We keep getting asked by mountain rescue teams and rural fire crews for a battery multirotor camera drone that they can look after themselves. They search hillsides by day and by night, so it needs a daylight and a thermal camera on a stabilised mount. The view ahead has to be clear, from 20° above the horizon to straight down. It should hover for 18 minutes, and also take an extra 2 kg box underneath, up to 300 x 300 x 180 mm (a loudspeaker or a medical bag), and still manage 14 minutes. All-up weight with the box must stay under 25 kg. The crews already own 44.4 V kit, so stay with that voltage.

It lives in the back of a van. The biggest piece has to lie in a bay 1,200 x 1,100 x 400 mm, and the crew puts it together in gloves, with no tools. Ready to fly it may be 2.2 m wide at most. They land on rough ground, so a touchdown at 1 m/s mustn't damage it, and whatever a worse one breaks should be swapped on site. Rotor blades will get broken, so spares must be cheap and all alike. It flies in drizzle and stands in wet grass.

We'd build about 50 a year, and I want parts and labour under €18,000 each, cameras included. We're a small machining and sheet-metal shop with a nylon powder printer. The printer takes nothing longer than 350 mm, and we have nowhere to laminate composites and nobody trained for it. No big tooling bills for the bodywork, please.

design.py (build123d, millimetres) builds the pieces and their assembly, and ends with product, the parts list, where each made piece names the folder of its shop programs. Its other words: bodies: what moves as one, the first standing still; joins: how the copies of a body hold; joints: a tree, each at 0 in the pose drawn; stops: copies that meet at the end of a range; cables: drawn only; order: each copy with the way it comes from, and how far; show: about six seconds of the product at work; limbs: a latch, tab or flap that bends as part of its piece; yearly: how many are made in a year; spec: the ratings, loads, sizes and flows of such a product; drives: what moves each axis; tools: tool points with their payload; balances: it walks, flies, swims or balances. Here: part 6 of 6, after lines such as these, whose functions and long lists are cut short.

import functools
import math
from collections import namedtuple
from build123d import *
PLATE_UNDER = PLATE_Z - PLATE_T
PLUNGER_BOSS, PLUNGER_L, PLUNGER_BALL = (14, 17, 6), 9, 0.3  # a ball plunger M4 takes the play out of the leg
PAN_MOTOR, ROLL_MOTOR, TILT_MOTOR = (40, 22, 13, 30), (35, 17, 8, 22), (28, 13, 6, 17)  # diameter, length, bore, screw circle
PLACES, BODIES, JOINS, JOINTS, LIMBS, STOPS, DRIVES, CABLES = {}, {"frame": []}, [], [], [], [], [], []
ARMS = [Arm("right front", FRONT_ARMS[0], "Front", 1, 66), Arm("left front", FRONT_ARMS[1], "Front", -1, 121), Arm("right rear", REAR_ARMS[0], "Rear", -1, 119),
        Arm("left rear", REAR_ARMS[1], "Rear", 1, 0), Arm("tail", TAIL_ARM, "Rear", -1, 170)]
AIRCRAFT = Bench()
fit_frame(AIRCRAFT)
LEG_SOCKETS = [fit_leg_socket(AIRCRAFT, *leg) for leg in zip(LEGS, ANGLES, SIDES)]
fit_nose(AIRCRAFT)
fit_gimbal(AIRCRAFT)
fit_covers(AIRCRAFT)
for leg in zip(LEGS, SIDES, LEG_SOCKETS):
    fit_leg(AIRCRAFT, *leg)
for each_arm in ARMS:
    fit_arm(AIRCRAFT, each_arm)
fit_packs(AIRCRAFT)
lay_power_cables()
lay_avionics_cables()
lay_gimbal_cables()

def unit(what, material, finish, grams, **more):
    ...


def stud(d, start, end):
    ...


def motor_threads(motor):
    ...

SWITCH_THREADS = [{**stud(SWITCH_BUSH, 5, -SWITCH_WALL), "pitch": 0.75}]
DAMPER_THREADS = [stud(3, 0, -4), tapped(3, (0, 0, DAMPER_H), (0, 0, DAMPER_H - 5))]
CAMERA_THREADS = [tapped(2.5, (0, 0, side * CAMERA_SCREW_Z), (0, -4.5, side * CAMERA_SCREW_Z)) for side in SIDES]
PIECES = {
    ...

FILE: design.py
    "Battery pack": unit("semi-solid lithium smart battery pack 22.2 V 27 Ah, 10 C, with protection, thermistor, a cell and current monitor on isolated CAN, a handle and a blind-mate plug", "ABS", "#2d4f8a plastic", 2600),
    "Pack socket": unit("blind-mate battery socket 250 A with fuse and 4 signal contacts, contacts floating 1 mm", "PA6", "yellow plastic", 55),
    "Radio": unit("radio link for control, telemetry and video, 12 V 8 W", "aluminium", "#1d1e21 paint", 95),
    "Mission computer": unit("mission computer with fan, 12 V 15 W", "aluminium", "#1d1e21 paint", 150),
    "CAN hub": unit("CAN hub, 12 ports, 5 V 0.2 W", "PA6", "black plastic", 25),
    "Gimbal controller": unit("three-axis gimbal controller with motor drivers, 12 V 2 A", "aluminium", "#1d1e21 paint", 40),
    "Autopilot": unit("flight controller with IMU and barometer, 5 V 3 W", "aluminium", "aluminium", 70),
    "GNSS receiver": unit("GNSS receiver with compass and two mounting ears, 5 V 0.5 W", "ABS", "white plastic", 36),
    "Status display": unit("status display 5 V 0.5 W with a serial input", "glass", "black plastic", 40),
    "Power switch": unit("miniature toggle switch 60 V 1 A with a locking lever, bush M6x0.75", "PA6", "chrome", 5, threads=SWITCH_THREADS),
    "Arming button": unit("miniature push button 30 V 1 A, bush M6x0.75", "PA6", "chrome", 4, threads=SWITCH_THREADS),
    "Switch nut": {"bought": "ISO4035 M6x0.75", "finish": "stainless steel"},
    "Side antenna": unit("T dipole antenna 2.4 GHz on a stalk", "ABS", "black plastic", 10),
    "Tail antenna": unit("T dipole antenna 868 MHz", "ABS", "light grey plastic", 6),
    "Gimbal damper": unit("silicone gel vibration mount 10 x 12, 3 N/mm, M3 male and female", "silicone", "black rubber", 2, threads=DAMPER_THREADS),
    "Autopilot damper": unit("silicone gel vibration mount 10 x 12, 0.7 N/mm, M3 male and female", "silicone", "light grey rubber", 2, threads=DAMPER_THREADS),
    "Thumb screw, nylon patch": unit("knurled thumb screw DIN 464 M4x20", "stainless steel", "stainless steel", 9, threads=[stud(4, 0, -20)]),
    "Gate screw, nylon patch": unit("knurled thumb screw DIN 464 M3x8", "stainless steel", "stainless steel", 4, threads=[stud(3, 0, -8)]),
    "Leg plunger, thread lock": unit("stainless spring plunger with ball, M4 x 9", "stainless steel", "stainless steel", 0.6, threads=[stud(4, 0, -PLUNGER_L)]),
    "Cable grommet": unit("rubber cable grommet for a 25 hole, with holes for a 7 and a 3 cable", "rubber EPDM", "black rubber", 9),
    "Plate grommet": unit("oval rubber grommet for an 84 x 26 opening", "rubber EPDM", "black rubber", 5),
    "Hatch seal": unit("self-adhesive closed-cell foam sealing tape, 2 thick, 730 long", "foam", "black foam", 2),
    "Canopy seal": unit("self-adhesive closed-cell foam sealing tape, 2 thick, 300 long", "foam", "black foam", 1),
    "Sealing washer": unit("stainless sealing washer M4 with bonded EPDM, 9 x 1.2", "stainless steel", "stainless steel", 0.4),
    "Phase grommet": unit("rubber sleeve grommet, 8 bore, for a 10.5 hole, 8 long", "rubber EPDM", "black rubber", 0.6),
    "Data grommet": unit("rubber sleeve grommet, 8 bore, for a 10.5 hole, 4 long", "rubber EPDM", "black rubber", 0.4),
    "Roll bush": unit("nylon cable bush 6 x 8 x 3", "PA6", "black plastic", 0.1),
    "Pan bush": unit("nylon cable bush 12 x 14 x 3", "PA6", "black plastic", 0.2),
    "Flange liner": unit("nylon sleeve 2.4 x 3.3 x 7", "PA6", "black plastic", 0.1),
    "Tilt liner": unit("nylon sleeve 4.3 x 4.9 x 19.5", "PA6", "black plastic", 0.1),
    "Skid cap": unit("rubber skid foot for 28 mm tube, with a sole 8 thick", "rubber EPDM", "black rubber", 16),
    "Pan motor stator": unit("hollow-shaft brushless gimbal motor 3510, 12 V, with its bearings and a magnetic absolute encoder", "aluminium", "#1d1e21 paint", 48, threads=motor_threads(PAN_MOTOR)),
    "Pan motor rotor": unit("hollow-shaft brushless gimbal motor 3510, 12 V, with its bearings and a magnetic absolute encoder", "aluminium", "#1d1e21 paint", 48, threads=motor_threads(PAN_MOTOR)),
    "Roll motor stator": unit("hollow-shaft brushless gimbal motor 2808, 12 V, with its bearings and a magnetic absolute encoder", "aluminium", "#1d1e21 paint", 30, threads=motor_threads(ROLL_MOTOR)),
    "Roll motor rotor": unit("hollow-shaft brushless gimbal motor 2808, 12 V, with its bearings and a magnetic absolute encoder", "aluminium", "#1d1e21 paint", 30, threads=motor_threads(ROLL_MOTOR)),
    "Tilt motor stator": unit("hollow-shaft brushless gimbal motor 2205, 12 V, with its bearings and a magnetic absolute encoder", "aluminium", "#1d1e21 paint", 15, threads=motor_threads(TILT_MOTOR)),
    "Tilt motor rotor": unit("hollow-shaft brushless gimbal motor 2205, 12 V, with its bearings and a magnetic absolute encoder", "aluminium", "#1d1e21 paint", 15, threads=motor_threads(TILT_MOTOR)),
    "Slip ring": unit("capsule slip ring, 24 gold contacts 2 A, rated for Ethernet and video", "ABS", "black plastic", 12),
    "Slip ring rotor": unit("capsule slip ring, 24 gold contacts 2 A, rated for Ethernet and video", "ABS", "black plastic", 2),
    "Slip ring sleeve": unit("soft silicone sponge sleeve 7.6 x 12.4 x 5", "silicone", "light grey rubber", 0.2),
    "Gimbal plug": unit("keyed latching plug, 30 ways, 2 A", "PA6", "black plastic", 3),
    "Head cord": unit("soft EPDM sealing cord 1.5, 145 long", "rubber EPDM", "black rubber", 0.3),
    "Tilt motor seal": unit("self-adhesive closed-cell foam sealing tape, 2 thick, 95 long", "foam", "black foam", 0.2),
    "Tilt shaft seal": unit("closed-cell foam sealing ring 9.6 x 14", "foam", "black foam", 0.1),
    "Head vent": unit("self-adhesive waterproof vent 8, a membrane on a polyester backing", "PET", "white plastic", 0.1),
    "Day camera": unit("4K zoom camera block 12 V 3 W", "aluminium", "#1d1e21 paint", 85, threads=CAMERA_THREADS),
    "Thermal camera": unit("thermal camera core 640 x 512 with lens, 5 V 1 W", "aluminium", "#1d1e21 paint", 42, threads=CAMERA_THREADS),
    "Gyro board": unit("gyro (IMU) module 5 V 0.1 W", "FR4", "green plastic", 3),
    "Day window": unit("coated glass window 36 x 2", "glass", "black plastic", 5),
    "Thermal window": unit("germanium window 26 x 2", "glass", "black plastic", 6),
    "Sensor window": unit("filter glass window 5 x 2", "glass", "black plastic", 0.1),
}

product = {
    "name": "ISR surveillance multirotor drone",
    "yearly": 50,
    "pieces": PIECES,
    "bodies": BODIES,
    # Pins and stators are held by retaining compound. The dampers' studs are locked with an adhesive that plastics bear.
    "joins": JOINS,
    "joints": JOINTS,
    "limbs": LIMBS,
    "stops": STOPS,
    # Neighbouring rotors turn against each other, but for the tail and the right rear one. In the hover with the payload each side rotor lifts 52 N of its 100 N, with 1.5 N m at most,
    # and the tail 19 N. With the heading held, thrust is 1.9 times the weight (2.1 without payload), and about 5 N m of yaw torque is left each way.
    "drives": DRIVES,
    "tools": [{"on": "Lower plate-1", "at": [0, 40, PLATE_UNDER], "payload_kg": 2}],
    "balances": True,
    # 44.4 V, 70 A in the hover (80 A with the payload) and 220 A at most, where the autopilot caps it: two packs in series, each in a socket with a 250 A fuse;
    #   every leg of the way to the board's M8 terminals is two leads of 10 mm2.
    #   Each pack reports its cells, current, charge and temperature to the hub, by isolated CAN through its socket's signal contacts. The autopilot won't arm on packs that differ
    #   by a tenth of their charge, and warns and lands by the weaker one; while it is armed, a pack warns but doesn't open.
    #   The main switch on the board, eight MOSFETs of 1.5 milliohm, cuts the drives and everything else. The power switch closes to turn it off, so a broken lead leaves it on.
    #   Each rotor: an XT60 outlet, a twin lead of 4 mm2 (50 A at most), the plug in the arm's joint, and a speed controller of 80 A, which feeds the lamp
    #   and the motor's three phases of 2.5 mm2 (26 A in the hover, 53 A at most).
    # 12 V, 1.9 A of 3 A, from a converter on the board: radio, and mission computer with its fan. The 12 V plugs have four ways, the 5 V plugs three, and the power switch's two.
    # 12 V, 2 A of 3 A, from a second converter: gimbal controller. Through the gimbal's one plug it drives the pan motor, and the rest through 19 of the slip ring's 24 ways:
    #   roll and tilt phases 6; 12 V, 5 V and ground 3; both encoders and the gyro, on one bus, 4; Ethernet for the day camera's video and zoom 4; thermal video 2. The video goes on to the mission computer.
    # 5 V, 0.9 A of 3 A, from a third converter: display and autopilot, which feeds the GNSS receiver and the CAN hub. A serial lead from the autopilot gives the display what it shows.
    #   The hub reaches each speed controller by a CAN lead through the arm's plug, where a contact tells the controller which socket it is in. The arming button is read by the hub, and stops all rotors.
    "cables": CABLES,
    "order": AIRCRAFT.steps,
    "show": [
        {"move": {**{arm.name + " rotor": turns * 360 for arm in ARMS}, **gimbal}, "seconds": 1.5, "steady": True}
        for turns, gimbal in ((2, {"pan": -70, "tilt": 25}), (6, {"pan": 70, "tilt": 90, "roll": 25}), (10, {"pan": 200, "tilt": 40, "roll": -25}), (14, {"pan": 360, "tilt": 0, "roll": 0}))],
    # The packs hold 1,200 Wh. To a fifth of that it hovers 19 minutes, at 3,050 W; with the payload 16 minutes, at 3,500 W. The hours are those without the payload, and the watts those with it.
    "spec": {"grams": 19000, "volts": 44.4, "watts": 3500, "run_hours": 0.3, "use": "outdoor", "rpm": 4700},
}
